Our flight research group studies how lift passes from rotors to a fixed wing, and how people-sized electric aircraft behave near the ground.
We need a full-size passenger drone for this: battery-electric, uncrewed, taking off vertically, with a cabin-shaped pod that carries test loads instead of people.

1. Ten aircraft a year, for us and our partner groups.
2. Payload 100 kg, up to 350 x 350 mm at the base and 600 mm high, lashed down and loaded through a side door.
3. Empty mass, ready to fly: 400 kg.
4. Hover with full payload for 12 minutes, from a 400 V supply, drawing 93 kW at most.
5. Forward flight at 22 m/s, with the wing carrying at least a tenth of the weight.
6. If any one lift drive or one battery fails at 10 m height, the aircraft must still come down under control.
7. A touchdown at 1.8 m/s sink must leave it fit to fly.
8. Assembled, it stands in a bay of 9 x 6 m behind a door 2.6 m high. Taken apart, it travels in a trailer 4.5 m long, 2.2 m wide and 2.2 m high inside.
9. Outdoor use from -5 to 35 °C, in light rain and wind up to 10 m/s.
10. It charges from our ground charger: up to 500 V, 10 A for each battery, with a 28 V control supply. Propulsion circuits must be dead during charging, and nothing live may be within reach of the person loading.
11. Price aim: 200,000 euros each, with tooling spread over the first ten.
12. The maker is a light-aircraft workshop with machining, sheet metal, welding, plastics forming, woodwork, printing, painting and electronics assembly. It has outside suppliers for castings, mouldings, composites, heat treatment, plating, motors and batteries.

## Design

**What the weight does to everything else**

1. Design weight. The brief allows 500 kg at take-off. My parts add up to an estimated 474 kg empty, so I work the loads at 574 kg, or 5.6 kN. Carbon spars and sandwich skins would be lighter, but their moulds and layup hours fall on only ten aircraft a year. The price aim decided for aluminium sections, formed plastic and wooden blades, and so for the extra mass. But 74 kg must come out. Carbon and sandwich could halve the 51 kg of spars, beams and booms and the roughly 50 kg of pod skins, so frame and drive housings must lose about 24 kg more; exact saving and price have to be worked out.

**Six rotors in two rows**

2. Number of rotors. Six fixed-pitch rotors of 1720 mm stand three to a boom, 1860 mm apart, with 140 mm between discs. The booms are 6 m apart.
   - Four larger rotors lose, because with one stopped the other three cannot balance the craft.
   - Eight rotors in the same length would be 1255 mm across. They have 71% of the disc area and need 19% more hover power.
3. One drive out. If one rotor stops, the one opposite it through the centre idles and the other four carry 5600 / 4 = 1400 N each. Their turning directions still cancel, but these four can no longer steer yaw on their own; a forward drive on each side must do that by unequal thrust. Peak thrust is 1435 N before the drag of the thicker blades (point 9), barely enough for a balanced craft's descent and not for a climb.

**A wing that only helps**

4. Wing size. Two panels of 2.16 m length and 600 mm chord give 2.6 m². At 22 m/s and a lift coefficient of 1 they carry 296 Pa x 2.6 m² = 770 N, 14% of the weight. A wing for the whole 500 kg would need 16.6 m², a chord of 3.8 m, and its ends would lie under all six rotors.
5. Separate propulsion. As the wing carries so little, the lift rotors must stay upright and running. That rules out tilting them. Two 1200 mm propellers on pylons under the rear beam pull the craft forward, with 810 mm of ground clearance.
6. Elevons. Four surfaces hang on the wing. Full dynamic pressure on one gives 296 x 0.106 x 0.051 = 1.6 N m at the hinge. The servo is rated at 15 N m and drives through equal 19 mm arms.

**Drives without gears**

7. Lift motors. Laden hover takes 935 N and about 74 N m at 2140 rpm from each rotor. A direct-drive outrunner rated at 77 N m and 115 N m peak does this. A belt reduction would allow a smaller motor but puts a belt in six flight-critical paths.
8. Bearings. Edgewise flight puts an estimated 250 N m on the hub. Two 6206 bearings 48 mm apart take 250 / 0.048 = 5.2 kN each, against 11.2 kN static. The hub bolts go into the shaft's steel flange, so the aluminium bell is only clamped.
9. Blades. Laminated ash is routed without moulds. With a blade's half of the peak thrust at three quarters of the radius, a blade 19 mm thick at 230 mm would bend there at 717 N x 0.415 m / 4.5 cm³ = 66 MPa, before the pull of rotation. Ash breaks near 100 MPa, and a thrown blade can kill. So the blades are 27 mm thick there, for 66 x (19 / 27)² = 33 MPa, and thicker by about the same share out to the tip. The neck at 130 mm is as thick as the hub, 34 mm, and sees 717 N x 0.515 m / 10.9 cm³ = 34 MPa; 26 mm would give 58 MPa. This costs about 3 kg on the six rotors and a little more hover power, and it needs a whirl test.

**Bringing the lift into the pod**

10. Booms. They are 60 x 100 x 2 mm box section. The rear rotor stands 930 mm beyond the nearer cradle bolt, where the section is weakest: 1435 N x 0.93 m / 16.2 cm³ = 82 MPa. Only the webs are drilled, because the flanges carry the bending.
11. Spars and rear beams. At full lift the 80 x 100 x 3 spar sees 5.0 kN m where it leaves the centre box, which is 168 MPa. The 120 x 100 x 3.5 beam sees 133 MPa. Unwelded 6061-T6 yields at about 240 MPa, so the roots are pinned. The welded knees sit at the outer ends, where the moment is small.
12. Centre boxes. These are welded to the pod's posts, so they have 4.8 mm walls and see about 100 MPa, against about 115 MPa for 6061 softened by welding. The fatigue life of these welds has to be worked out.

**Landing on a spring**

13. Cross tubes. At 1.8 m/s, 574 kg brings 930 J. I size for 2 m/s, 1148 J. The arched tubes are the springs: 60 x 1.5 mm 42CrMo4 at 45 HRC. Separate dampers would add joints and mass.
14. Keels. Each 40 x 120 x 3 keel bends by an estimated 4 kN m at the third frame, or about 160 MPa. A weld all round would soften the flanges, so that frame is welded only to the middle 40 mm of the webs and stands about 5 mm clear of the flanges.

**Pod, load and live parts**

15. Skin. Thirteen ASA panels and three polycarbonate ones lie on five 2 mm frames. Over 40 °C the 1.75 m roof moves about 5 mm against the aluminium, so elastic beads join it to the frames.
16. Load place. The payload's middle is 265 mm ahead of the centre of lift. If the empty craft balances at the centre of lift, loading moves the centre of mass 46 mm forward. Two tracks take lashing eyes.
17. Batteries. Two packs of four 100 V, 30 Ah modules give 400 V and 24 kWh. Each has its own contactors and fuse. The charge socket reaches the cells through separate contactors, so the bars stay dead.
18. Cables. The lift inverters sit on the booms in the rotor wash, the other two behind the pylons. Supply looms run inside spars and beams, and leave by the open roots.

**Making**

- Panels: vacuum-formed over plugs, which are cheap for ten sets. The pod is divided so that each panel leaves its plug in one pull.
- Keels, booms, spars, beams: sawn box section, drilled in jigs, with sleeves where bolts would crush the walls.
- Frames, ribs, knees, trays, wing skins: laser-cut sheet, folded or rolled where needed.
- Motor mounts, cradles, gear saddles: milled. Carriers, bells, shafts: turned.
- Cross tubes: bent and drilled soft, then hardened in a fixture.
- Latches, hinges, root plugs, wing tips: printed PA12, as no mould pays here.
- Bought: motor kits, inverters, bearings, servos, modules, disconnect units, fuses, converters, fans, radio, sensors, fasteners.

**Assembly and service**

1. Thread the frames on the keels; weld posts, centre boxes and rails.
2. Bond on front and rear belly; bolt on the landing gear.
3. Fit equipment panel, avionics tray, floors and packs; bond on the roof.
4. Slide in and pin the finished wing halves and rear beams.
5. Lay the booms in their cradles and bolt on motors and inverters; hang the pylons with theirs.
6. Fit the looms, then close the pod.
7. Bolt on rotors and propellers last.

Unscrewing the quarter panels gives access to packs and fuses. One screw frees each elevon hinge rod, but the wing half must come off first, as the rod draws out towards the pod.

**Check against the brief**

- Ten a year: not shown. Forming plugs, jigs and fixtures suit the number, but the workshop hours for each aircraft have to be worked out.
- Payload: the hold takes its size, but the open door's curved lower edge leaves less than 350 mm straight in. Swung wide enough, it would meet the elevon, so its hinge pins are thumb screws. With these and the slipped knot of its cord undone by hand, the door comes off for loading. That leaves 550 + 64 = 614 mm between seal and quarter panel, and 1755 - 884 = 871 mm between tracks and roof edge: met in size. The hinges' lock nuts are renewed once the screws run in freely. To be tested: the 6 mm floor in a hard landing, with 100 kg standing between inner rails 400 mm apart. If it cracks, it needs thicker plywood or a middle rail.
- 400 kg empty: missed, about 474 kg.
- 12 minutes at 93 kW: missed. The shafts alone take 6 x 16.73 = 100.4 kW, which gives 11 minutes at best with a fifth of the charge kept. At 500 kg they would take 100.4 x (500 / 574)^1.5 = 82 kW, and 19.2 kWh at 93 kW last 12 minutes. Whether the 11 kW between covers the losses in motors and inverters and the thicker blades is to be tested. The motors run at 96% of rated torque, and the thicker blades bring them nearer to it. Supply is 400 V: met.
- 22 m/s: to be tested. So is the wing's share: the 14% assumes a lift coefficient of 1, with its ends partly under the rotors.
- One drive out: missed at 574 kg. Peak thrust leaves 2% in hand only with the centre of mass at the centre of lift, and the drag of the thicker blades may use that up. If it lies 46 mm ahead and a front rotor stops, two of the four must each give 5600 N x 0.046 m / (2 x 1.86 m) = 69 N more, which is beyond their peak. At 500 kg they need 4905 N / 4 + 70 N = 1296 N, about 10% under it, which is to be tested. One battery out: to be tested, as 250 A then passes a 200 A fuse for the descent. Before that, the fuse's melting time and the modules' current limit must be checked against it.
- Touchdown: to be tested. The gear posts are weak sideways, so they must be made thicker or braced, to a side load still to be worked out for a drifting touchdown.
- Bay and door: met, 7.72 x 5.44 m in 9 x 6 m, and 2.29 m high under 2.6 m.
- Trailer: each piece fits the 4.5 x 2.2 x 2.2 m by its size. The longest piece is 3.92 m, and the pod on its skids is 1.86 m wide and 1.93 m high. Packing all of it in together is to be tested, and so is dismantling, because the roof sealant must be cut and renewed.
- Weather: to be tested. Rain passes through the motors, which rely on sealed bearings and varnish.
- Charging: met in voltage and current, as full packs reach 467 V of the 500 V and each takes its 10 A through a 16 A fuse. The pressed stop button keeps the main contactors open. Most lithium-ion cells may not be charged below 0 °C, so the modules' supplier must be asked about -5 °C. Loading: missed unless the stop button is pressed, because insulated supply looms run above the load and the bulkhead leaves gaps above and below. A switch at the door must open both packs' main contactors on the ground, but not those for charging, whose socket is in the hold, so that looms and propellers are dead while it is open. Where the switch sits at the door's edge, and how its leads join the two arming wires, have to be worked out.
- Price: not costed; parts, hours and a tenth of the tooling are still to be added up against the 200,000 euros. Formed skins, stock sections and ash blades serve it, but carbon spars and sandwich skins will add moulds and layup hours.

**Open points**

Not yet in the model that follows:

- Lighter structure, door switch, thicker or braced gear posts: no release without them.

design.py (build123d, millimetres) builds the pieces and their assembly, and ends with product, the parts list, where each made piece names the folder of its shop programs. Part 1 of 5:

FILE: design.py
"""Lift-plus-cruise eVTOL: a pod on skids under a wing and a rear beam, two booms with three lift rotors each, two cruise propellers."""

import math
from collections import defaultdict, namedtuple
from contextlib import contextmanager
from functools import cache

from build123d import *

# x runs to port, y aft, z up; y = 0 is the centre of lift.

X, Y, Z = Vector(1, 0, 0), Vector(0, 1, 0), Vector(0, 0, 1)
SIDES = {"port": 1, "starboard": -1}
BOND = 0.1  # glue line on metal
PITCH = {3: 0.5, 4: 0.7, 5: 0.8, 6: 1, 8: 1.25, 12: 1.75}
CLEAR = {3: 3.4, 4: 4.5, 5: 5.5, 6: 6.6, 8: 9}
SLEEVE = {5: (8, 5.6), 6: (10, 6.6), 8: (12, 9)}  # outside and bore of the sleeves that keep a bolt from crushing a box section
COLLAR = {5: (11.8, 1), 6: (14.2, 1.1), 8: (17.9, 1.2), 12: (26, 1.8)}  # of DIN 6921 bolts and DIN 6927 nuts, which bear on a sleeve and the wall round it
SLEEVED = {d: outside + 0.1 for d, (outside, _) in SLEEVE.items()}
Tube = namedtuple("Tube", "w h wall r")
Bore = namedtuple("Bore", "at along d depth thread", defaults=[0])  # thread: the tapped depth

# Lines plan, as control rows: y; height of belly, waist and roof; half width at belly, waist and shoulder
POD = [(-1895, 785, 800, 825, 230, 300, 230),
       (-1895, 675, 780, 955, 465, 615, 455),
       (-1800, 540, 790, 1135, 585, 755, 590),
       (-1615, 485, 900, 1410, 600, 830, 595),
       (-1370, 480, 970, 1650, 620, 825, 575),
       (-1190, 478, 1065, 1890, 612, 820, 580),
       (-1050, 490, 1085, 1925, 610, 820, 585),
       (-750, 525, 1115, 1925, 590, 810, 580),
       (-300, 590, 1160, 1922, 560, 783, 555),
       (300, 695, 1240, 1917, 505, 730, 510),
       (900, 820, 1345, 1910, 420, 630, 450),
       (1400, 1010, 1445, 1850, 330, 475, 345),
       (1700, 1330, 1540, 1720, 240, 320, 240),
       (1700, 1520, 1540, 1560, 105, 140, 105)]
# A quarter of each section: share of the shoulder's width, of the bulge beyond it, and of the height
QUARTER = [(0, 0, 1), (0.45, 0, 1), (0.83, 0, 0.985), (1, 0, 0.885), (1, 0.53, 0.655), (1, 0.92, 0.32)]
ROUND = 4 * len(QUARTER)
# Depths under the lines: outer panels lap over inner ones; the end caps are thicker
OUTER, INNER, CAP = (0, 2.8), (2.95, 5.75), (-0.4, 2.8)
SKIN_BOND = INNER[0] - OUTER[1]
LAP, BUTT = 30, 2
NOSE_SLOPE, NOSE_LENGTH, NOSE_LAP = 31, 790, 60  # the rim falls steeply enough for the cap to leave its plug
NOSE = Location((0, -1835, 1080), (-NOSE_SLOPE, 0, 0))  # the nose cap's rim lies in its XY plane
SCREEN = Location((0, -1700, 1020), (53, 0, 0))  # and the windscreen's side edges in this one
SCREEN_SPAN, WINDOW_GAP = (-100, 990), 0.5
BROW_Z, EAVES_Z, ROOF_Z, DECK_Z = 1794, 1788, 1755, 1690
CHIN_Y, CHIN_Z, SILL_Z, BELLY_HALF = -1320, 755, 790, 450
PILLAR_Y, SEAM_Y, DOOR_Y, TAIL_Y = -1100, -590, (-562, 60), 1150
NOSE_SCREW_X, NOSE_SCREW_Y, NOSE_SCREW_DROP = (88, 263, 438, 605, 725), (-1630, -1520, -1410), 40
BROW_SCREW_X, BROW_SCREW_Z = range(-375, 376, 125), 1817
PILLAR_SCREW_Z = range(790, 1700, 110)
CHIN_SCREWS = ((-1270, 560), (-1215, 660))  # y, z
# The quarter panels come off for the packs, fuses and boards: screws in roof, rear deck and belly
EAVES_SCREWS, BILGE_SCREW_Y = [(y, 1772) for y in range(160, 761, 150)] + [(970, 1715), (1100, 1715)], range(150, 1111, 160)
DRAIN_Y, DRAIN_D = (-1345, -1200, 132), 6  # at the lowest points of nose, belly and battery bay
CLEAT_X, CLEAT_Y, CLEAT_T, CLEAT_WIDTH, CLEAT_LEG = (-200, 0, 200), -1068, 2, 34, 33  # they hold the brow to the front centre box
STRAP_WIDTH, STRAP_T, BEAD = 36, 2, (10, 8)  # the strap behind each corner of the glazing; the elastic fillet between frame and skin
FAN, FAN_BORE, FAN_SCREWS = (120, 120, 38), 112, [(x, y) for x in (-52.5, 52.5) for y in (-52.5, 52.5)]
BAY_FAN_Y, VENT_D, OUTLET_CIRCLE, INLETS = 450, 34, 78, [(x, y) for x in range(-120, 121, 60) for y in (960, 1020)]  # the battery bay's air, through the belly
SEAL_WIDTH, SEAL_PROUD, SEAL_LIP, SEAL_LIP_T, SEAL_SQUEEZE = 6, 5, 40, 2, 0.4
ROOF_SEAL_DEPTH, EAVES_SEAL = 10, (8, 2)  # sealant round the centre boxes; height of the strip over the quarter panels, and how far it stands proud
TAPE_WIDTH, TAPE_T = 35, 0.8  # over the belly's butt seams
HINGE_Y, HINGE_Z, HINGE_PROUD, HINGE_HALF, HINGE_SEAT, DOOR_OPEN = -566, (1117, 1729), 19, 16, 4, 75  # the seat: how deep a fork takes its lock nut
LATCH_Y, LATCH_Z, LATCH_STUB, LATCH_FLATS, LATCH_GRIP = 25, (1185, 1730), 16, 12, 5.6
LATCH_FOAM, LATCH_PLAY = (30, 17, 4), 0.6  # the friction washer, squeezed by 30% in a recess of the cam
CAM_HUB, CAM_T, CAM_REACH, KEEPER_Y = 14, 8, 58, (44, 62)
CAM_WIDTH, LATCH_OPEN, LATCH_TURN = 24, 180, 323
BUMPER, BUMPER_AT, BUMPER_PROUD = (8, 5), (-19, 50), 1.4  # the latch's detent
CORD_Y, CORD_Z, CORD_D, CORD_PAD, CORD_EYE = -300, 1690, 3, 50, 14  # the door's check cord

# ---- Wing and rear beam
SPAR_Y, BEAM_Y, SPAR_Z, SPAR_ROOT, SPAR_END = -1000, 870, 1855, 58, 2816
SPAR, BEAM = Tube(80, 100, 3, 6), Tube(120, 100, 3.5, 12)
FRONT_BOX, REAR_BOX = Tube(90, 110, 4.8, 9), Tube(130, 110, 4.8, 9)  # 0.4 of play, which the nuts of the root pins draw shut
FRONT_BOX_HALF, REAR_BOX_HALF = 500, 370
FRONT_PINS, REAR_PINS, PIN_D, ROOT_BUSH_D = (95, 460), (95, 340), 16, 22
ROOT_BUSH_SEAT = ROOT_BUSH_D + 0.03
CABLE_EXIT_X, CABLE_HOLE = 27, 40  # the looms leave by the open roots, and so come away with wing and beam
BOX_BOTTOM, BOX_TOP = SPAR_Z - FRONT_BOX.h / 2, SPAR_Z + FRONT_BOX.h / 2
WING_NOSE_Y, WING_CHORD, WING_Z, WING_DEPTH, WING_SKIN = -1185, 600, 1792, 134, 0.6
WING_ROOT, WING_TIP = 608, 2770  # the root is mitred at 45 degrees over the pod's shoulder
# Sheet profiles: straights and (angle, inner radius) in turn; the wing's runs from its lower rear edge round the nose
AEROFOIL_START = (-700, WING_Z + WING_SKIN)
AEROFOIL = (400, (-15, 200), 2, (-125, 41), 2, (-35, 220), 2, (-27, 600), 80)
TRAILING_EDGE = (1804, 1810)
HINGE_RIB_T, RIB_T, BAY = 4, 1, 1075
HINGE_RIB_X = [WING_TIP - HINGE_RIB_T / 2 - k * BAY for k in (2, 1, 0)]
MID_RIB = HINGE_RIB_X[1]
RIB_X = [MID_RIB + k * BAY / 3 for k in (-2, -1, 1, 2)]
REAR_SPAR_Y, SERVO_BAY, SERVO_RIB_T = -745, 26, 2
RIB_FLANGE, RIVET_D, RIVET_OFFSET = 21, 4.1, 13
RIVET_X = RIB_X + [MID_RIB + s * (SERVO_BAY + RIVET_OFFSET) for s in (-1, 1)]
ELEVON_Y, ELEVON_Z, ELEVON_R, ELEVON_WEDGE, ELEVON_DROOP, ELEVON_GAP, ELEVON_RIB_T = -690, 1821, 26, 14.5, 8, 16, 5
ELEVON_LENGTH = BAY - 2 * ELEVON_GAP
ELEVON_LEG = ELEVON_R / math.tan(math.radians(ELEVON_WEDGE)) - 1
ELEVON = (ELEVON_LEG, (-180 - 2 * ELEVON_WEDGE, ELEVON_R), ELEVON_LEG)
ELEVON_START = tuple(Vector(ELEVON_LEG, -ELEVON_R).rotate(Axis.Z, ELEVON_WEDGE))[:2]
ROD_D, BUSH_D, HORN, SERVO_Y, SERVO_LEAD = 10, 12, 19, -820, (-80, 72)
HATCH, HATCH_Y, HATCH_LAP, HATCH_T = (280, 150, 20), -850, 26, 1  # the opening under each pair of servos
HATCH_SCREWS = [(x, s * (HATCH[1] + HATCH_LAP) / 2) for x in (-100, 100) for s in (-1, 1)]
SERVO_HOLE, SERVO_FLANGE_T, SERVO_SCREWS = 16, 3, [(y, z) for y in (-87, 27) for z in (-11, 11)]
CLINCH_HOLE, KEEPER_ARM = 5.4, 30
# Upturned tip, section by section: (x, z) of its lower and upper face, and the chord
TIP = [((2770, 1792), (2770, 1926), 600), ((2840, 1792), (2815, 1926), 600), ((2910, 1800), (2860, 1931), 594),
       ((2975, 1836), (2902, 1946), 578), ((3018, 1908), (2937, 1971), 555), ((3030, 2001), (2965, 2001), 530)]
TIP_WALL, TIP_SPLIT, SPIGOT_LENGTH = 2.5, -952, 30
# Each knee is a closed box, TIG-welded over the end of its spar or beam; 750 N m of pitch give 25 MPa in the neck and about 70 along the cradle's weld
KNEE_T, KNEE_START, KNEE_NECK, KNEE_R, THROAT_R, THROAT_RISE, KNEE_DRAIN = 5, 2776, 50, 180, 16, 48, 8
LOOM_EXIT_X, LOOM_EXIT_D = 2940, 34
FAIRING_HALF, FAIRING_Y, FAIRING_Z, FAIRING_SCREWS = 620, (-1075, -915), 1929.8, (-360, -110, 110, 360)

# ---- Booms and drives
BOOM_X, BOOM_Z, BOOM_HALF, ROTOR_PITCH = 3000, 2055, 1958, 1860
BOOM = Tube(60, 100, 2, 5)
BOOM_BOTTOM, BOOM_TOP = BOOM_Z - BOOM.h / 2, BOOM_Z + BOOM.h / 2
CRADLE_T, CRADLE_WALL, CRADLE_HEIGHT, CRADLE_LENGTH, CRADLE_BOLT, CRADLE_BOLT_Z = 10, 5, 45, 160, 60, 2032
SADDLE_PLAY, ROOT_RADIUS = 0.1, 3  # of the cheeks of cradles and motor mounts
INVERTER, INVERTER_OFFSET, INVERTER_FINS = (85, 250, 55), 425, 20
INVERTER_SCREWS = [(x, y) for x in (-28, 28) for y in (-85, 85)]
MOUNT_SIDE, MOUNT_T, CHEEK_T, CHEEK_H, MOUNT_BOLT, MOUNT_BOLT_DROP, MOUNT_GRIP = 130, 16, 8, 42, 40, 26, 7
POCKET_D, POCKET_DEPTH, GROOVE_W = 52, 10, 14  # the angle sensor's room
SENSOR_BOARD, SENSOR_SCREWS, BOARD_T, SENSOR_LIFT = (36, 32), ((0, -12), (0, 12)), 1.6, 0.5
# Diameters: bell, magnet ring, stator, its bore and screw circle, foot, its bolt circle, hub, its bolt circle and thread; windows; the height at which the leads leave, and those of the stack's ends
Motor = namedtuple("Motor", "name bell ring stator bore stator_circle foot foot_circle hub hub_circle bolt windows window leads stack")
LIFT = Motor("Lift", 260, 252, 232, 160, 172, 130, 110, 86, 66, 8, 6, 45, 6, (32, 76))
CRUISE = Motor("Cruise", 190, 182, 164, 104, 116, 100, 80, 64, 48, 6, 4, 36, -14, (32, 72))
# Heights over the mount, the same in both motors
BEARING_BORE, BEARING_D, BEARING_W, BEARING_Z = 30, 62, 16, (11, 59)  # 6206; 5.2 kN on each under a hub moment of 250 N m, against 11.2 kN static
FOOT_TOP, DISC_TOP, BELL_Z, BELL_TOP, HUB_Z, HUB_T, CRUSH_T = 14, 22, (13, 91), 96, 124, 34, 6
SHAFT_SEAT, BEARING_SEAT, SLIDING_SEAT = BEARING_BORE + 0.01, BEARING_D - 0.012, BEARING_D + 0.01  # k5, M7, H6
PRELOAD_SPRING = (61, 51, 1.5)  # the lower bearing takes the thrust; the upper one slides, and a wave spring pushes it the same way
SHAFT_HEAD, SHAFT_END, SHAFT_BORE, ABUTMENT, PILOT_D, HUB_FLAT = 32, -3.5, (16, 82), 38, 25, 90
SHAFT_FLANGE, FLANGE_Z, BELL_BORE = 82, (77, 86), SHAFT_HEAD - 0.11  # the hub bolts go into the shaft's flange, so the bell's bore carries no moment
MAGNET_T, MAGNET_SEAT = 3, 0.7  # magnetised across; it stands clear of the steel, 1 mm over the sensor
MOTOR_VENTS, MOTOR_VENT_D, MOTOR_VENT_CIRCLE = 18, 12, 144  # round the lift carrier's foot: air and rain leave by them
LEAD_BOSS, THERMISTOR_Y = (-10, 42), 16  # where the leads leave the stator: from its rim, and how wide
# Each airscrew is balanced on a mandrel before its last coat, and again on its motor by screws in the rim of the bell
LIFT_BLADE = [(0, 108, 0, 52, 0), (55, 98, 2, 42, 0.1), (130, 96, 12, 34, 0.6), (230, 128, 18, 27, 1), (350, 144, 16, 23, 1),
              (500, 128, 11.5, 18.5, 1), (650, 102, 9, 14, 1), (770, 76, 7.5, 10.5, 1), (830, 54, 7, 8, 1), (860, 34, 6.5, 6.5, 1)]
CRUISE_BLADE = [(0, 84, 0, 52, 0), (45, 78, 5, 44, 0.1), (110, 80, 26, 27, 0.6), (190, 112, 32, 18, 1), (280, 126, 25, 14, 1),
                (390, 112, 19, 11, 1), (490, 88, 15, 8.5, 1), (565, 62, 13, 6, 1), (600, 36, 12, 4.5, 1)]
ROTORS = {"port": ((0, -1), (82, 1), (25, -1)), "starboard": ((175, 1), (63, -1), (29, 1))}
PROPELLERS = {"port": (14, 1), "starboard": (2, -1)}  # as seen from ahead
PYLON, PYLON_X, PYLON_FOOT, CRUISE_Z = Tube(160, 80, 2, 6), 1575, 1325, 1410
FLANGE, FLANGE_T, FLANGE_BOLTS = (212, 100), 8, [(x, y) for x in (-94, 94) for y in (-38, 38)]  # through the beam
CRUISE_BOLTS = [(x, y) for x in (-53, 53) for y in (-53, 53)]
CRUISE_INVERTER_Z, CRUISE_CABLE_X = 1602, 1380

# ---- Landing gear
GEAR_D, GEAR_WALL, GEAR_BEND, TRACK_HALF, SPLAY, SHOE_T = 60, 3, 250, 890, 31, 2
ARCH_WALL = 1.5  # the cross tubes are the springs: hardened steel, which takes a landing at 2 m/s
SKID_Z = GEAR_D / 2 + BOND + SHOE_T
CROSS_TUBES = {"Front": (-960, 450), "Rear": (1070, 800)}  # y, and the height of the arch
SKID_Y, SKID_RISE, SKID_TOE = (-1075, 1185), 28, 100
SOCKET_D, SOCKET_WALL, SOCKET_SPAN, LEG_END, SOCKET_BOLTS = 70, 4.8, (15, 190), 40, (95, 160)
SHOE_Y, SHOE_LENGTH, SHOE_BOLT = (-835, 945), 160, 60
SADDLE, SADDLE_BOLT, SADDLE_BORE, LINER_T = (40, 104, 42), 42, 66.5, 4  # the rubber, squeezed by 19%, grips the arch and lets it flex
GEAR_POST_D, GEAR_POST_LENGTH = 20, 230

# ---- Pod frame, welded aluminium
KEEL, RAIL = Tube(40, 120, 3, 4), Tube(40, 40, 1.5, 3)
KEEL_X, KEEL_START, KEEL_SLOPE, KEEL_LENGTH = 260, (-1049, 582), 11, 2238
FRAME_T, FRAME_BAND, KEEL_COLLAR, LONGERON_Z = 2, 55, 20, 1832  # the collar closes a frame over the keel
KEEL_RELIEF, KEEL_WELD = 6, 40  # the third frame is welded only to the middle of the keels' webs, so that their flanges keep their temper
FLOOR_Z, FLOOR_T, FLOOR_HALF, FLOOR_RAIL_X, DECK_TOP = 870, 6, 500, (200, 478), 1000
# Each frame: its front face, the heights between which it reaches the outer panels, the top of its cross member and of its opening
FRAMES = [(SPAR_Y - RAIL.w / 2 - FRAME_T, CHIN_Z + 12, 1780, FLOOR_Z, 1750),
          (-640, CHIN_Z + 12, 1745, FLOOR_Z, LONGERON_Z + 5),
          (110, 745, 1745, DECK_TOP, LONGERON_Z + 5),
          (BEAM_Y + RAIL.w / 2, 1040, 1745, DECK_TOP, 1750),
          (1130, 1180, 1680, 1050, 1820)]
BULKHEAD_T, BULKHEAD_Z = 0.5, (980, 1785)
FLOORS = {"Front": (-975, FRAMES[1][0] - BUTT, (-930, -690)), "Main": (FRAMES[1][0] + FRAME_T + BUTT, FRAMES[2][0] - BUTT, (-560, -265, 30))}
TRACK = (30, 660, 8)

# ---- Batteries and electrics
PACK_X, PACK_Y, PACK_LENGTH, PACK_INSIDE, PACK_HEIGHT, TRAY_T = 270, 116, 500, 504, 235, 2
MODULE, MODULE_PITCH, MODULE_Y, POLE = (120, 300, 185), 124, 188, 120
MODULE_X = [(k - 1.5) * MODULE_PITCH for k in range(4)]
DISCONNECT, DISCONNECT_Y, POLE_HEIGHT, LINK_T = (440, 120, 185), 405, 5, 3
PACK_BOLTS = [(x, y) for x in (-MODULE_PITCH, MODULE_PITCH) for y in (14, PACK_LENGTH - 14)]
COVER_SCREWS = [(x, y) for x in (-210, 210) for _, y in PACK_BOLTS[:2]]
COVER_SLOT, COVER_SLOT_Z, COVER_SLOT_X = (100, 8), 85, (7, 117, 131, 220, 234)  # the air leaves opposite the gaps between the modules
MODULE_SCREWS, DISCONNECT_SCREWS = [(0, -POLE), (0, POLE)], [(-190, 0), (190, 0)]
MASTER_BOARD, MASTER_SCREWS, MASTER_LIFT = (110, 70), [(x, y) for x in (-50, 50) for y in (-30, 30)], 8
PANEL, PANEL_Z, PANEL_T, PANEL_BOLT = (620, 480), 1510, 2, 200
FUSE_RAIL, JUNCTION_UP, FUSE_PITCH, EARTH_AT = (450, 30, 25), 110, 33, (-20, -225)
BUSBAR, BUSBAR_Y, FEED_X, FUSE_LENGTH, FUSE_POST = (440, 25, 4), (-65, 65), 205, 96, (68, 28)
FUSE_X = [k * FUSE_PITCH for k in range(-5, 6) if k]  # the converters' in the middle, then the inverters'
BUSBAR_SCREW = 2.5 * FUSE_PITCH
GUARD_T, GUARD_DEPTH, GUARD_FLANGE, GUARD_SPAN, GUARD_SCREWS = 1.5, 110, 28, (-20, 225), [(x, y) for x in (-297, 297) for y in (10, 195)]
FUSE_RAIL_Y, FUSE_RAIL_SCREW = (BUSBAR_Y[0], BUSBAR_Y[0] + FUSE_LENGTH, BUSBAR_Y[1]), 3.5 * FUSE_PITCH
INLET_Z, INLET_D, PANEL_HOLE = 955, 32, 22.5
CONVERTER, CONVERTER_AT, CONVERTER_SCREWS = (160, 100, 40), (120, -150), [(-65, 0), (65, 0)]
SHELF, SHELF_Y, SHELF_T, DAMPER, DAMPER_Y = (570, 280), 430, 2, 20, 120
SHELF_Z = LONGERON_Z - RAIL.h / 2 - DAMPER - SHELF_T
FLIGHT_BOARD, FLIGHT_SCREWS, STANDOFF, STANDOFF_D = (230, 156), [(x, y) for x in (-109, 0, 109) for y in (-72, 0, 72)], 10, 4.2
BOARD_CORNER, BOARD_HOLE = 3, 3.2
RADIO, BACKUP, BACKUP_Y, BACKUP_STRAP_X, STUD = (90, 50, 22), (140, 46, 32), -106, 40, 14
# The mouths of the bought units' sockets
PHASE_SOCKET, PHASE_PITCH, SENSOR_SOCKET, THERMISTOR_SOCKET = (0, 147, 40), 26, (0, 133, 14), (26, 133, 14)
DC_SOCKET, SIGNAL_SOCKET = (-16, -143, 48), (29, -133, 40)
MODULE_SOCKET, COIL_SOCKET, POWER_SOCKET, CHARGE_SOCKET, SERVICE_SWITCH = (0, 0, 190), (120, 40, 193), (0, 64, 110), (0, 64, 45), (110, 64, 110)
CONVERTER_SOCKETS, AERIAL_SOCKET, FAN_SOCKET = ((-55, 0, 46), (55, 0, 46)), (0, 31, 11), (38, 60, 24)
# Pins of the plugs, from pin 1 on
SENSOR_PINS, MODULE_PINS = ("+5V", "INDEX", "B", "A", "ANGLE", "GND"), ("+5V", "CANH", "CANL", "GND")
POLES = (("HV+", "red"), ("HV-", "black"))
PACK_PINS, DISCONNECT_PINS = ("+28V", "GND", "ARM", "GND", "CANH", "CANL"), ("HOLD", "COIL1", "COIL2", "COIL3", "VIN", "COIL4", *MODULE_PINS)
MASTER_PEG = (0, 30.3)  # of the master board's edge socket
MASTER_SOCKETS = [(35, 18), (-33, -27), (-11, -27), (11, -27), (33, -27)]  # the disconnect unit's, then the modules'
# The flight computer's sockets: a row down each side, front to rear, and the rest along its ends
SIDE_SOCKETS = ("outer elevon", "inner elevon", "front rotor", "middle rotor", "rear rotor", "propeller", "pack", "converter")
END_SOCKETS = {"satellite receiver": (-22, -68), "backup battery": (24, -68), "air probe": (50, -68), "stop button": (-48, 68), "radio": (-22, 68), "altimeter": (20, 68), "charger": (46, 68)}
FLIGHT_SOCKETS = {name: (f"J{k}", *at) for k, (name, at) in enumerate(
    ({f"{side} {what}": (s * 96, 18 * row - 63) for side, s in SIDES.items() for row, what in enumerate(SIDE_SOCKETS)} | END_SOCKETS).items(), 1)}


# ======== Helpers ========

def flight_pins(name):
    """Inverters, servos, air probe and altimeter have like sockets: fused 28 V, an RS-485 pair of their own, and the screen."""
    ref, line, serial = FLIGHT_SOCKETS[name][0], ("_28V", "GND", "_A", "_B", "GND"), ("_28V", "GND", "_LINE0", "_LINE1")
    kinds = {"converter": ("_IN", "GND"), "battery": ("_IN", "GND"), "receiver": serial, "radio": serial, "button": ("_FEED1", "ARM1", "_FEED2", "ARM2"),
             "pack": ("_28V", "GND", "ARM1" if "port" in name else "ARM2", "GND", "_CANH", "_CANL", "_FAN", "GND"), "charger": (*line, "_PILOT", "_FAN", "GND")}
    return [ref + net if net[0] == "_" else net for net in kinds.get(name.split()[-1], line)]


def socket(mouth, out, size, depth):
    """A socket's housing, from its mouth back into the unit: round, or w x h."""
    plane = Plane(mouth, X, -out)
    return plane * zone(-size[0] / 2, size[0] / 2, -size[1] / 2, size[1] / 2, 0, depth) if isinstance(size, tuple) else rod(mouth, -out, size, depth)


def zone(x0=-4000, x1=4000, y0=-4000, y1=4000, z0=-4000, z1=4000):
    return Solid.make_box(x1 - x0, y1 - y0, z1 - z0, Plane((x0, y0, z0)))


def rod(at, along, d, length):
    return Solid.make_cylinder(d / 2, length, Plane(at, z_dir=along))


def disc(d, z0, z1, x=0, y=0):
    return rod((x, y, z0), Z, d, z1 - z0)


def circle_of(d, count=6, start=30):
    return [tuple(Vector(d / 2, 0).rotate(Axis.Z, start + 360 * k / count))[:2] for k in range(count)]


def down(points, z, d, depth, thread=0):
    return [Bore(Vector(x, y, z), -Z, d, depth, thread) for x, y in points]


def drill(holes):
    """Drills the part being built; a tapped hole goes on at its core size beyond the thread."""
    add([rod(h.at, h.along, h.d, h.thread or h.depth) for h in holes], mode=Mode.SUBTRACT)
    if cores := [rod(h.at, h.along, round(h.d - PITCH[h.d] + 0.01, 1), h.depth) for h in holes if 0 < h.thread < h.depth]:
        add(cores, mode=Mode.SUBTRACT)


def turned(profile):
    """The half section of a turned piece, from (diameter, z) corners."""
    return Face(Wire.make_polygon([(d / 2, 0, z) for d, z in profile]))


def tube_section(tube, plane):
    with BuildSketch(plane, mode=Mode.PRIVATE) as section:
        RectangleRounded(tube.w, tube.h, tube.r)
        RectangleRounded(tube.w - 2 * tube.wall, tube.h - 2 * tube.wall, tube.r - tube.wall, mode=Mode.SUBTRACT)
    return section.sketch


# Bent sheet: a profile in (y, z) with the metal on its left, from x0 to x1
Strip = namedtuple("Strip", "start heading path t x0 x1")


def trace(start, heading, path, left=0.0, t=0.0):
    """Edges of a profile, `left` to the side of it. A bend to the left has the sheet's thickness t inside it."""
    at, way, edges = Vector(start), Vector(1, 0).rotate(Axis.Z, heading), []
    for step in path:
        side = Z.cross(way)
        if isinstance(step, tuple):
            angle, radius = step
            centre = at + side * (radius + t if angle > 0 else -radius)
            edges.append(Edge.make_three_point_arc(*(centre + (at + side * left - centre).rotate(Axis.Z, angle * k) for k in (0, 0.5, 1))))
            at, way = centre + (at - centre).rotate(Axis.Z, angle), way.rotate(Axis.Z, angle)
        else:
            edges.append(Edge.make_line(at + side * left, at + side * left + way * step))
            at += way * step
    return edges


def closed(edges):
    face = Face(Wire([*edges, Edge.make_line(edges[-1] @ 1, edges[0] @ 0)]))
    return face if face.normal_at().Z > 0 else -face


def strip_section(strip):
    near, far = (trace(*strip[:3], left, strip.t) for left in (0, strip.t))
    rim = Wire([*near, Edge.make_line(near[-1] @ 1, far[-1] @ 1), *far[::-1], Edge.make_line(far[0] @ 0, near[0] @ 0)])
    return Plane.YZ.offset(strip.x0) * Face(rim)


def make_strip(strip, holes=()):
    with BuildPart() as sheet:
        extrude(strip_section(strip), strip.x1 - strip.x0, dir=X)
        if holes:
            drill(holes)
    return sheet.part


# Sawn box section along x, w across y and h high
Member = namedtuple("Member", "tube x0 x1 holes mitre", defaults=[(), 0])


def make_member(member):
    with BuildPart() as bar:
        spare = member.tube.w if member.mitre else 0
        extrude(tube_section(member.tube, Plane.YZ.offset(member.x0 - spare)), member.x1 - member.x0 + spare)
        if member.mitre:
            split(bisect_by=Plane((member.x0, 0, 0), z_dir=X.rotate(Axis.Z, -member.mitre)))
        if member.holes:
            drill(member.holes)
    return bar.part


def make_turned(profile, holes=()):
    with BuildPart() as piece:
        revolve(turned(profile), Axis.Z)
        if holes:
            drill(holes)
    return piece.part


def make_ring(outside, bore, length):
    with BuildPart() as ring:
        with BuildSketch():
            Circle(outside / 2)
            Circle(bore / 2, mode=Mode.SUBTRACT)
        extrude(amount=length)
    return ring.part


def make_plate(size, t, holes, corner=6):
    with BuildPart() as plate:
        with BuildSketch():
            RectangleRounded(*size[:2], corner)
            for points, d in holes:
                with Locations(*points):
                    Circle(d / 2, mode=Mode.SUBTRACT)
        extrude(amount=t)
    return plate.part


def point(place, x=0, y=0, z=0):
    return (place * Pos(x, y, z)).position


def way_of(place, x=0, y=0, z=0):
    return point(place, x, y, z) - place.position


def facing(at, way, x_dir=None):
    return Plane(at, x_dir, way).location if x_dir else Plane(at, z_dir=way).location


def local(place, holes):
    back = place.inverse()
    return [h._replace(at=point(back, *h.at), along=way_of(back, *h.along)) for h in holes]


# ======== Pod lines ========

def blend(rows, u):
    weights = ((1 - u) ** 3, 3 * u**3 - 6 * u * u + 4, -3 * u**3 + 3 * u * u + 3 * u + 1, u**3)
    return [sum(w * v for w, v in zip(weights, column)) / 6 for column in zip(*rows)]


@cache
def pod_section(t):
    rows = [[2 * a - b for a, b in zip(POD[0], POD[1])], *POD, [2 * a - b for a, b in zip(POD[-1], POD[-2])]]
    k = max(0, min(int(t), len(rows) - 4))
    y, belly, waist, roof, low, wide, high = blend(rows[k:k + 4], t - k)
    lower, upper = ([(half * a + (wide - half) * b, waist + (z - waist) * c) for a, b, c in QUARTER] for half, z in ((low, belly), (high, roof)))
    side = [*lower, (wide, waist), *upper[::-1]]
    return [(x, y, z) for x, z in side] + [(-x, y, z) for x, z in side[-2:0:-1]]


def pod_lines(u, t):
    """The skin at u round the section (0 the keel line, then up the port side) and t rows from the nose."""
    k = math.floor(u)
    return Vector(*blend([pod_section(t)[(k + i) % ROUND] for i in (-1, 0, 1, 2)], u - k))


@cache
def pod_point(u, t, h=0.001):
    """A point of the skin and its inward normal."""
    return pod_lines(u, t), (pod_lines(u + h, t) - pod_lines(u - h, t)).cross(pod_lines(u, t + h) - pod_lines(u, t - h)).normalized()


def pod_find(first, second, u, t, h=0.001):
    """(u, t) where the skin meets two planes, each (normal, distance), near the given place."""
    for _ in range(25):
        p = pod_lines(u, t)
        du, dt = (pod_lines(u + h, t) - p) / h, (pod_lines(u, t + h) - p) / h
        (a, b, e), (c, d, f) = ((n.dot(du), n.dot(dt), far - n.dot(p)) for n, far in (first, second))
        if abs(e) + abs(f) < 1e-6:
            break
        step = ((e * d - b * f) / (a * d - b * c), (a * f - e * c) / (a * d - b * c))
        u, t = (v + s / max(1, 2 * math.hypot(*step)) for v, s in zip((u, t), step))
    return u, t


def spot(first, second, u=6, t=8, side=1):
    p, n = pod_point(*pod_find(first, second, u, t))
    return Vector(side * p.X, p.Y, p.Z), Vector(side * n.X, n.Y, n.Z)


@cache
def pod(depth):
    """The pod as a solid, `depth` under its lines: one patch between each two rows and stringers."""
    def knot(u, t, h=0.02):
        at = lambda i, j: (q := pod_point(u + i * h, t + j * h))[0] + q[1] * depth
        du, dt = (at(1, 0) - at(-1, 0)) / (6 * h), (at(0, 1) - at(0, -1)) / (6 * h)
        twist = (at(1, 1) - at(1, -1) - at(-1, 1) + at(-1, -1)) / (36 * h * h)
        net = {(i, j): at(0, 0) + du * i + dt * j + twist * (i * j) for i in (-1, 0, 1) for j in (-1, 0, 1)}
        if t in ends:
            net |= {(i, 0): Vector(net[i, 0].X, ends[t], net[i, 0].Z) for i in (-1, 0, 1)}
        return net

    ends = {0: POD[0][0] + depth, len(POD) - 1: POD[-1][0] - depth}
    knots = {(u, t): knot(u, t) for u in range(ROUND) for t in range(len(POD))}
    poles = ((0, 0), (0, 1), (1, -1), (1, 0))
    faces = [Face.make_bezier_surface([[knots[(u + a) % ROUND, t + b][i, j] for b, j in poles] for a, i in poles]) for u in range(ROUND) for t in range(len(POD) - 1)]
    faces += [Face(Wire([Edge.make_bezier(*[knots[(u + a) % ROUND, t][i, 0] for a, i in poles]) for u in range(ROUND)])) for t in ends]
    return Solid(Shell(faces))


def skin_holes(spots, d):
    return [Bore(p - n * 3, n, d, 12) for p, n in spots]


NOSE_UP = way_of(NOSE, z=1)
NOSE_ROW = (NOSE_UP, NOSE_UP.dot(NOSE.position) - NOSE_SCREW_DROP)
SCREEN_SPOTS = [spot((X, x), NOSE_ROW, 10, 2, s) for s in SIDES.values() for x in NOSE_SCREW_X]
BROW_SPOTS = [spot((X, x), (Z, BROW_SCREW_Z), 12, 4.5) for x in BROW_SCREW_X]
WINDOW_SPOTS = {s: [spot((Y, y), NOSE_ROW, 6, 3, s) for y in NOSE_SCREW_Y] for s in SIDES.values()}
PILLAR_SPOTS = {s: [spot((Y, PILLAR_Y + LAP / 2), (Z, z), side=s) for z in PILLAR_SCREW_Z] for s in SIDES.values()}
CHIN_SPOTS = [spot((Y, y), (Z, z), side=s) for s in SIDES.values() for y, z in CHIN_SCREWS]
LATCH_SPOTS = [spot((Y, LATCH_Y), (Z, z)) for z in LATCH_Z]
LATCHES = [facing(p, -n, n.cross(Y)) for p, n in LATCH_SPOTS]
STOP_SPOT = spot((Y, -20), (Z, 1680), side=-1)  # well ahead of the propeller
EAVES_SPOTS = {s: [spot((Y, y), (Z, z), 9, side=s) for y, z in EAVES_SCREWS] for s in SIDES.values()}
BILGE_SPOTS = {s: [spot((Y, y), (X, BELLY_HALF - LAP / 2), 2, side=s) for y in BILGE_SCREW_Y] for s in SIDES.values()}
ROOF_SPOTS, DECK_SPOTS = ([(p, n) for p, n in EAVES_SPOTS[1] + EAVES_SPOTS[-1] if (p.Y > BEAM_Y) == aft] for aft in (False, True))
DRAINS = [skin_holes([spot((X, 0), (Y, y), 0, 5)], DRAIN_D) for y in DRAIN_Y]
CORD_SPOT = spot((Y, CORD_Y), (Z, CORD_Z))
CORD_SEAT = facing(*CORD_SPOT, Z.cross(CORD_SPOT[1]))
GNSS_SPOT, ANTENNA_SPOT, ALTIMETER_SPOT = spot((X, 0), (Y, 190), 12), spot((X, 0), (Y, 680), 12), spot((X, 0), (Y, 760), 0)
PROBE_SPOT, BAY_FAN_SPOT = spot((X, 0), (Y, -1095), 0, 6), spot((X, 0), (Y, BAY_FAN_Y), 0)
BAY_FAN = facing(*BAY_FAN_SPOT, X)
VENTS = skin_holes([spot((X, x), (Y, y), 0) for x, y in INLETS] + [(point(BAY_FAN, *at), BAY_FAN_SPOT[1]) for at in circle_of(OUTLET_CIRCLE)], VENT_D)
VENTS += skin_holes([(point(BAY_FAN, *at), BAY_FAN_SPOT[1]) for at in FAN_SCREWS], 5)
CLEAT_SPOTS = [spot((X, x), (Y, CLEAT_Y), 12, 6) for x in CLEAT_X]
CLEATS = [Pos(p + Vector(n.X, 0, n.Z) * (OUTER[1] + 0.5)) * Rot(0, math.degrees(math.atan(n.X / n.Z)), 0) for p, n in CLEAT_SPOTS]
CLEAT_SLOPE, CLEAT_REACH = math.degrees(math.asin(CLEAT_SPOTS[1][1].Y)), SPAR_Y - FRONT_BOX.w / 2 - CLEAT_Y
CLEAT_SCREWS = [Vector(x, CLEAT_REACH, -20) for x in (-8, 8)]
HINGE_AT = [p - Vector(n.X, 0, n.Z) * HINGE_PROUD for p, n in (spot((Y, HINGE_Y), (Z, z)) for z in HINGE_Z)]
DOOR_AXIS = (HINGE_AT[1] - HINGE_AT[0]).normalized()
HINGES = [facing(p, DOOR_AXIS, Y.cross(DOOR_AXIS)) for p in HINGE_AT]
GEAR_POSTS = {end: [Vector(s * KEEL_X, y + dy, z + SADDLE[2]) for s in SIDES.values() for dy in (-SADDLE_BOLT, SADDLE_BOLT)] for end, (y, z) in CROSS_TUBES.items()}
POST_HOLES = {end: [Bore(p, Z, GEAR_POST_D + 4, 100) for p in posts] for end, posts in GEAR_POSTS.items()}
SLOTS = [y + s * (box.w / 2 + 5) for y, box in ((SPAR_Y, FRONT_BOX), (BEAM_Y, REAR_BOX)) for s in (-1, 1)]  # the roof parts at the centre boxes
QUARTER_Y = DOOR_Y[1] + 4
WINDOW_OFFCUTS = [SCREEN * zone(z0=-WINDOW_GAP), NOSE * zone(z1=-NOSE_LAP)]

# Each panel: its layer, its trim planes, the way it leaves its tool, its holes, its own frame
Panel = namedtuple("Panel", "layer trim pull holes place", defaults=[(), Location()])
PANELS = {
    "Nose cap": Panel(CAP, dict(y1=NOSE_LENGTH, z1=0), "-Z", skin_holes(SCREEN_SPOTS + WINDOW_SPOTS[1] + WINDOW_SPOTS[-1] + CHIN_SPOTS, 5) + DRAINS[0], NOSE),
    "Windscreen": Panel(INNER, dict(y0=SCREEN_SPAN[0], y1=SCREEN_SPAN[1], z0=WINDOW_GAP), "+Z", skin_holes(SCREEN_SPOTS + BROW_SPOTS, 5), SCREEN),
    "Port window": Panel(INNER, dict(x0=500, y1=PILLAR_Y + LAP, z0=CHIN_Z + BUTT, z1=BROW_Z + 12), "+X", skin_holes(WINDOW_SPOTS[1] + PILLAR_SPOTS[1], 5)),
    "Starboard window": Panel(INNER, dict(x1=-500, y1=PILLAR_Y + LAP, z0=CHIN_Z + BUTT, z1=BROW_Z + 12), "-X", skin_holes(WINDOW_SPOTS[-1] + PILLAR_SPOTS[-1], 5)),
    "Brow": Panel(OUTER, dict(y1=SLOTS[0], z0=BROW_Z), "+Z", skin_holes(BROW_SPOTS + CLEAT_SPOTS, 5)),
    "Roof": Panel(INNER, dict(y0=SLOTS[1], y1=SLOTS[2], z0=ROOF_Z), "+Z", skin_holes([GNSS_SPOT, ANTENNA_SPOT], 16.5) + skin_holes(ROOF_SPOTS, 5)),
    "Rear deck": Panel(INNER, dict(y0=SLOTS[3], y1=TAIL_Y + LAP, z0=DECK_Z), "+Z", skin_holes(DECK_SPOTS, 5)),
    "Front belly": Panel(INNER, dict(y0=CHIN_Y, y1=SEAM_Y, z1=CHIN_Z), "-Z", skin_holes(CHIN_SPOTS, 5) + POST_HOLES["Front"] + skin_holes([PROBE_SPOT], 16.5) + DRAINS[1]),
    "Middle belly": Panel(INNER, dict(y0=SEAM_Y + BUTT, y1=DOOR_Y[1] + LAP, z1=SILL_Z), "-Z"),
    "Rear belly": Panel(INNER, dict(x0=-BELLY_HALF, x1=BELLY_HALF, y0=DOOR_Y[1] + LAP + BUTT, y1=TAIL_Y + LAP, z1=1045), "-Z",
                        POST_HOLES["Rear"] + skin_holes([ALTIMETER_SPOT], 16.5) + skin_holes(BILGE_SPOTS[1] + BILGE_SPOTS[-1], 5) + VENTS + DRAINS[2]),
    "Door pillar": Panel(OUTER, dict(x0=500, y0=PILLAR_Y, y1=SEAM_Y, z0=CHIN_Z - LAP, z1=EAVES_Z), "+X", skin_holes(PILLAR_SPOTS[1], 5)),
    "Door": Panel(OUTER, dict(x0=500, y0=DOOR_Y[0], y1=DOOR_Y[1], z0=SILL_Z - LAP, z1=EAVES_Z - 5), "+X", skin_holes(LATCH_SPOTS, LATCH_STUB + 0.5)),
    "Starboard side": Panel(OUTER, dict(x1=-520, y0=PILLAR_Y, y1=QUARTER_Y - BUTT, z0=CHIN_Z - LAP, z1=EAVES_Z), "-X", skin_holes(PILLAR_SPOTS[-1], 5) + skin_holes([STOP_SPOT], PANEL_HOLE)),
    "Port quarter": Panel(OUTER, dict(x0=BELLY_HALF - LAP, y0=QUARTER_Y, y1=TAIL_Y - BUTT, z1=EAVES_Z), "+X", skin_holes(EAVES_SPOTS[1] + BILGE_SPOTS[1], 5)),
    "Starboard quarter": Panel(OUTER, dict(x1=LAP - BELLY_HALF, y0=QUARTER_Y, y1=TAIL_Y - BUTT, z1=EAVES_Z), "-X", skin_holes(EAVES_SPOTS[-1] + BILGE_SPOTS[-1], 5)),
    "Tail cap": Panel(CAP, dict(y0=TAIL_Y), "+Y"),
}


def make_panel(name):
    layer, trim, _, holes, place = PANELS[name]
    outside, inside = (pod(depth).moved(place.inverse()) for depth in layer)
    with BuildPart() as panel:
        add(zone(**trim))
        if "window" in name:
            add(WINDOW_OFFCUTS, mode=Mode.SUBTRACT)
        add(outside, mode=Mode.INTERSECT, clean=False)
        add(inside, mode=Mode.SUBTRACT, clean=False)
        if holes:
            drill(local(place, holes))
    return panel.part


def girth(y, u0, u1, depth, thickness=0):
    """Arcs in (x, z) round the pod at y, from u0 to u1, for a plate that stays `depth` under the lines."""
    t, count, points = pod_find((Y, y), (X, 0), 0, 8)[1], math.ceil(3 * abs(u1 - u0)), []
    for k in range(2 * count + 1):
        p, n = pod_point(u0 + (u1 - u0) * k / (2 * count), t)
        across = Vector(n.X, n.Z)
        points.append(Vector(p.X, p.Z) + across * ((depth + abs(n.Y) * thickness / 2) / across.length**2))
    return [Edge.make_three_point_arc(*points[2 * k:2 * k + 3]) for k in range(count)]


def girth_at(y, z):
    return pod_find((Y, y), (Z, z), 6, 8)[0]


def chained(*runs):
    edges = list(runs[0])
    for run in runs[1:]:
        edges += [Edge.make_line(edges[-1] @ 1, run[0] @ 0), *run]
    return closed(edges)


def skin_band(heights, ys, depths, t):
    """A thin band along the inside of the skin, from one y to another; with one height it runs across the belly."""
    sections = []
    for y, depth in zip(ys, depths):
        u = [girth_at(ys[0], z) for z in heights]
        u0, u1 = u if len(u) == 2 else (-u[0], u[0])
        sections.append(Plane.XZ.offset(-y) * chained(girth(y, u0, u1, depth), girth(y, u1, u0, depth + t)).outer_wire())
    return Solid.make_loft(sections, ruled=True)


def make_seam_tape(y, top):
    with BuildPart() as tape:
        add(skin_band([top - 10], (y - TAPE_WIDTH / 2, y + TAPE_WIDTH / 2), (INNER[1], INNER[1]), TAPE_T))
    return tape.part


def make_door_seal():
    """A bead on the pillar's edge, and a lip that springs against the inside of the door."""
    lip = OUTER[1] - SEAL_SQUEEZE
    low, high = (girth_at(SEAM_Y, z) for z in (CHIN_Z - LAP, EAVES_Z - 4))
    with BuildPart() as seal:
        extrude(Plane.XZ.offset(-SEAM_Y) * chained(girth(SEAM_Y, low, high, -SEAL_PROUD), girth(SEAM_Y, high, low, OUTER[1] - 0.2)), SEAL_WIDTH, dir=Y)
        add(skin_band((SILL_Z + 5, ROOF_Z - 3), (SEAM_Y + 1, SEAM_Y + SEAL_LIP), (lip - SEAL_SQUEEZE, lip), SEAL_LIP_T))
    return seal.part


def make_roof_seal(y, box, box_half, tube):
    """Fills the roof's slot all round a centre box and its spars, from eaves to eaves."""
    edges, u = sorted(SLOTS, key=lambda edge: abs(edge - y))[:2], girth_at(y, ROOF_Z - LAP)
    sections = [Plane.XZ.offset(-edge) * chained(girth(edge, u, ROUND - u, 0), girth(edge, ROUND - u, u, ROOF_SEAL_DEPTH)).outer_wire() for edge in edges]
    room = lambda t, half: zone(-half, half, y - t.w / 2, y + t.w / 2, SPAR_Z - t.h / 2)
    with BuildPart() as seal:
        add(Solid.make_loft(sections, ruled=True))
        add([zone(z1=EAVES_Z), room(box, box_half), room(tube, WING_TIP), *(zone(y0=front, y1=front + FRAME_T, z1=BOX_BOTTOM) for front, *_ in FRAMES[::3])], mode=Mode.SUBTRACT)
        if box is FRONT_BOX:
            add([cleat * zone(-CLEAT_WIDTH / 2, CLEAT_WIDTH / 2, 0, CLEAT_REACH + 1, -CLEAT_LEG, 3.5) for cleat in CLEATS], mode=Mode.SUBTRACT)
    return seal.part


def make_eaves_seal(side):
    """It leads the roof's rain over the top edge of a quarter panel."""
    with BuildPart() as seal:
        add(zone(*sorted((0, side * WING_TIP)), QUARTER_Y, SLOTS[2], EAVES_Z, EAVES_Z + EAVES_SEAL[0]))
        add(pod(-EAVES_SEAL[1]), mode=Mode.INTERSECT, clean=False)
        add(pod(INNER[0]), mode=Mode.SUBTRACT, clean=False)
    return seal.part


def make_glazing_strap(side):
    """It joins and seals windscreen and side window from behind."""
    with BuildPart() as strap:
        add(SCREEN * zone(*sorted((0, side * WING_TIP)), *SCREEN_SPAN, -STRAP_WIDTH / 2, STRAP_WIDTH / 2))
        add([NOSE * zone(z1=-NOSE_LAP / 3), zone(z0=BROW_Z)], mode=Mode.SUBTRACT)
        add(pod(INNER[1]), mode=Mode.INTERSECT, clean=False)
        add(pod(INNER[1] + STRAP_T), mode=Mode.SUBTRACT, clean=False)
    return strap.part


def make_frame_bead(k, under_roof=False):
    """A fillet of elastic adhesive in the corner between a frame and the fixed panels; it lets the skin grow and shrink."""
    front, low, high = FRAMES[k][:3]
    y, way = (front, -1) if k < 2 else (front + FRAME_T, 1)
    if under_roof:
        a = girth_at(y, high + 15)
        spans = [(a, ROUND - a, INNER)]
    elif k < 2:
        a, b = girth_at(y, low), girth_at(y, high)
        spans = [(-b, -a, OUTER), (-a, a, INNER), (a, b, OUTER)]
    else:
        a = pod_find((Y, y), (X, BELLY_HALF - LAP - 5), 2, 8)[0]
        spans = [(-a, a, INNER)]
    section = lambda y, t: chained(*(girth(y, u0, u1, layer[1]) for u0, u1, layer in spans), girth(y, spans[-1][1], spans[0][0], INNER[1] + t)).outer_wire()
    with BuildPart() as bead:
        add(Solid.make_loft([Plane.XZ.offset(-at) * section(at, t) for at, t in ((y, BEAD[1]), (y + way * BEAD[0], 1))], ruled=True))
    return bead.part


def brow_cleat():
    """An angle from the centre box's front face to the underside of the brow, and its holes."""
    corner, top = 2 * CLEAT_T * math.tan(math.radians(45 + CLEAT_SLOPE / 2)), Rot(CLEAT_SLOPE, 0, 0)
    foot = CLEAT_REACH * math.tan(math.radians(CLEAT_SLOPE)) - corner - CLEAT_LEG
    strip = Strip((CLEAT_REACH, foot), 90, (CLEAT_LEG, (90 + CLEAT_SLOPE, CLEAT_T), CLEAT_LEG), CLEAT_T, -CLEAT_WIDTH / 2, CLEAT_WIDTH / 2)
    return strip, [Bore(at, -Y, CLEAR[4], CLEAT_T) for at in CLEAT_SCREWS] + [Bore(point(top, y=0.5), way_of(top, z=-1), 5, CLEAT_T)]


def make_cord_eye():
    with BuildPart() as eye:
        add(disc(CORD_PAD, 0, CORD_EYE / 2))
        with BuildSketch(Plane.XZ):
            with Locations((0, CORD_EYE / 2)):
                SlotCenterToCenter(CORD_EYE, 18, rotation=90)
            with Locations((0, CORD_EYE)):
                Circle(CORD_D + 0.5, mode=Mode.SUBTRACT)
        extrude(amount=4, both=True)
        add(pod(OUTER[1] + BOND).moved(CORD_SEAT.inverse()), mode=Mode.INTERSECT)
    return eye.part


def make_hinge_fork(k):
    with BuildPart() as fork:
        with BuildSketch(Plane.XY.offset(-HINGE_HALF)):
            Polygon((-40, -62), (-10, -62), (8, -27), (8, 0), (-8, 0), (-8, -27), (-40, -27), align=None)
            Circle(8)
            Circle(2.6, mode=Mode.SUBTRACT)
        extrude(amount=2 * HINGE_HALF)
        add(zone(y0=-12, z0=-6.3, z1=6.3), mode=Mode.SUBTRACT)
        extrude(hexagon(SPANNER[5] + 0.3, (1 - 2 * k) * HINGE_HALF), (2 * k - 1) * HINGE_SEAT, mode=Mode.SUBTRACT)  # it keeps the lock nut from turning
        add(pod(-SKIN_BOND).moved(HINGES[k].inverse()), mode=Mode.SUBTRACT)
    return fork.part

def make_hinge_leaf(k):
    with BuildPart() as leaf:
        with BuildSketch(Plane.XY.offset(-HINGE_HALF)):
            Polygon((-40, 12), (8, 12), (-12, 55), (-40, 55), align=None)
        extrude(amount=2 * HINGE_HALF)
        with BuildSketch():
            Circle(8)
            Rectangle(16, 12, align=(Align.CENTER, Align.MIN))
            with Locations(Rot(0, 0, DOOR_OPEN) * Pos(4.5, -6)):
                Rectangle(6, 12)  # the lug that stops the open door on the fork
            Circle(2.65, mode=Mode.SUBTRACT)
        extrude(amount=6, both=True)
        add(pod(-SKIN_BOND).moved(HINGES[k].inverse()), mode=Mode.SUBTRACT)
    return leaf.part


def make_latch_knob():
    with BuildPart() as knob:
        add(disc(28, 0, 4))
        with BuildSketch(Plane.XY.offset(4)):
            SlotOverall(28, 7, rotation=90)
        extrude(amount=12)
        add(disc(LATCH_STUB, -LATCH_GRIP, 0))
        with BuildSketch(Plane.XY.offset(-LATCH_GRIP)):
            Circle(LATCH_STUB / 2)
            Rectangle(LATCH_FLATS, LATCH_STUB + 2, mode=Mode.INTERSECT)
        extrude(amount=0.3 - CAM_HUB)
        drill([Bore(Z * -(LATCH_GRIP + CAM_HUB), Z, 2.8, 16)])
    return knob.part


def make_latch_cam():
    with BuildPart() as cam:
        with BuildSketch():
            with Locations((0, CAM_REACH / 2 - 6)):
                SlotOverall(CAM_REACH + 12, CAM_WIDTH, rotation=90)
        extrude(amount=CAM_T)
        rim = CAM_HUB + LATCH_GRIP - OUTER[1] - LATCH_PLAY
        add(disc(LATCH_FOAM[0] + 5, 0, rim))
        add(disc(LATCH_FOAM[0] + 0.6, CAM_HUB, rim), mode=Mode.SUBTRACT)
        with BuildSketch():
            Circle(LATCH_STUB / 2 + 0.15)
            Rectangle(LATCH_FLATS + 0.3, LATCH_STUB + 2, mode=Mode.INTERSECT)
        extrude(amount=CAM_HUB, mode=Mode.SUBTRACT)
    return cam.part


KEEPER_FACE = CAM_T - CAM_HUB - LATCH_GRIP + 0.2


def make_latch_keeper(k):
    """A pad inside the quarter panel. The cam comes down its ramp, clicks over a rubber bumper, and lies on its ledge by its own weight."""
    ledge, back = CAM_WIDTH / 2, -CAM_HUB - LATCH_GRIP
    with BuildPart() as keeper:
        with BuildSketch(Plane.XZ.offset(-KEEPER_Y[1])):
            Polygon((-32, 5), (-32, KEEPER_FACE + 4), (-24, KEEPER_FACE), (ledge, KEEPER_FACE), (ledge, back), (ledge + 6, back), (ledge + 6, 5), align=None)
        extrude(amount=KEEPER_Y[1] - KEEPER_Y[0])
        add(disc(BUMPER[0] + 0.2, KEEPER_FACE, KEEPER_FACE + BUMPER[1] - BUMPER_PROUD, *BUMPER_AT), mode=Mode.SUBTRACT)
        add(pod(OUTER[1] + BOND).moved(LATCHES[k].inverse()), mode=Mode.INTERSECT)
    return keeper.part


# ======== Pod frame ========

KEEL_WAY = Y.rotate(Axis.X, KEEL_SLOPE)
KEELS = [facing((s * KEEL_X, *KEEL_START), X.cross(KEEL_WAY), KEEL_WAY) for s in SIDES.values()]


def keel_z(y, above=0):
    return KEEL_START[1] + ((y - KEEL_START[0]) * KEEL_WAY.Z + above) / KEEL_WAY.Y


def make_frame(k):
    front, low, high, deck, top = FRAMES[k]
    y = front + FRAME_T / 2
    a, b = girth_at(y, low), girth_at(y, high)
    spans = ((-a, a, INNER), (a, b, OUTER), (b, ROUND - b, INNER), (ROUND - b, ROUND - a, OUTER))
    rim = chained(*(girth(y, u0, u1, layer[1] + SKIN_BOND, FRAME_T) for u0, u1, layer in spans))
    opening = closed(girth(y, 0.3, ROUND - 0.3, FRAME_BAND))
    with BuildPart() as frame:
        with BuildSketch():
            add(rim)
            with BuildSketch(mode=Mode.PRIVATE) as cutouts:
                add(opening)
                Rectangle(2000, 2 * top, mode=Mode.INTERSECT)
                for level in {deck, FLOOR_Z}:
                    with Locations((0, level)):
                        Rectangle(2000, 80, align=(Align.CENTER, Align.MAX), mode=Mode.SUBTRACT)
                with Locations((-KEEL_X, 0), (KEEL_X, 0)):
                    Rectangle(90, 2 * max(deck, keel_z(y, KEEL.h / 2 + KEEL_COLLAR)), mode=Mode.SUBTRACT)
            add([hole for hole in cutouts.faces() if hole.area > 2500], mode=Mode.SUBTRACT)
            with Locations((-KEEL_X, keel_z(y)), (KEEL_X, keel_z(y))):
                RectangleRounded(KEEL.w + 0.3, KEEL.h + 3, 2, mode=Mode.SUBTRACT)
            if k in (0, 3):  # these stand under the centre boxes
                Rectangle(2000, 2 * BOX_BOTTOM, mode=Mode.INTERSECT)
            if k in (1, 2):  # the longerons lie in notches
                with Locations((-KEEL_X, LONGERON_Z), (KEEL_X, LONGERON_Z)):
                    RectangleRounded(RAIL.w + 0.2, RAIL.h, RAIL.r, mode=Mode.SUBTRACT)
            if k == 2:
                with Locations((0, INLET_Z)):
                    Circle(INLET_D / 2 + 0.25, mode=Mode.SUBTRACT)
                relief = (KEEL.h - KEEL_WELD) / 2 + KEEL_RELIEF
                with Locations((0, keel_z(y))), GridLocations(2 * KEEL_X, KEEL_WELD + relief, 2, 2):
                    RectangleRounded(KEEL.w + 2 * KEEL_RELIEF, relief, KEEL.r, mode=Mode.SUBTRACT)
            if k == 1:  # the floor rails pass
                with Locations(*[(x, FLOOR_Z) for x in both(FLOOR_RAIL_X)]):
                    RectangleRounded(RAIL.w + 0.3, 2 * RAIL.h, 2, mode=Mode.SUBTRACT)
        extrude(amount=FRAME_T)
    return frame.part


def make_bulkhead():
    y = FRAMES[2][0]
    a, b = (girth_at(y, z) for z in BULKHEAD_Z)
    with BuildPart() as bulkhead:
        extrude(chained(girth(y, a, b, FRAME_BAND - LAP), girth(y, ROUND - b, ROUND - a, FRAME_BAND - LAP)), BULKHEAD_T)
    return bulkhead.part


def across(tube, xs, d, z=0, wall=0):
    """Holes along y through a member, or through its wall on one side only."""
    side = wall or -1
    return [Bore(Vector(x, side * tube.w / 2, z), Y * -side, d, tube.wall + 1 if wall else tube.w) for x in xs]


def upright(tube, xs, d):
    return down([(x, 0) for x in xs], tube.h / 2, d, tube.h)


def both(xs):
    return [s * x for s in SIDES.values() for x in xs]


MOTOR_Y = (-ROTOR_PITCH, 0, ROTOR_PITCH)
INVERTER_WAY = (1, 1, -1)  # aft of the motor, or ahead of it
INVERTER_Y = [y + way * INVERTER_OFFSET for y, way in zip(MOTOR_Y, INVERTER_WAY)]
SERVO_LEAD_X = [MID_RIB + s * (SERVO_BAY + SERVO_RIB_T + SERVO_LEAD[1]) for s in (-1, 1)]
MOUNT_SLEEVES = [(y + dy, BOOM_TOP - MOUNT_BOLT_DROP) for y in MOTOR_Y for dy in both([MOUNT_BOLT])]
CRADLE_SLEEVES = [(y + dy, CRADLE_BOLT_Z) for y in (SPAR_Y, BEAM_Y) for dy in both([CRADLE_BOLT])]
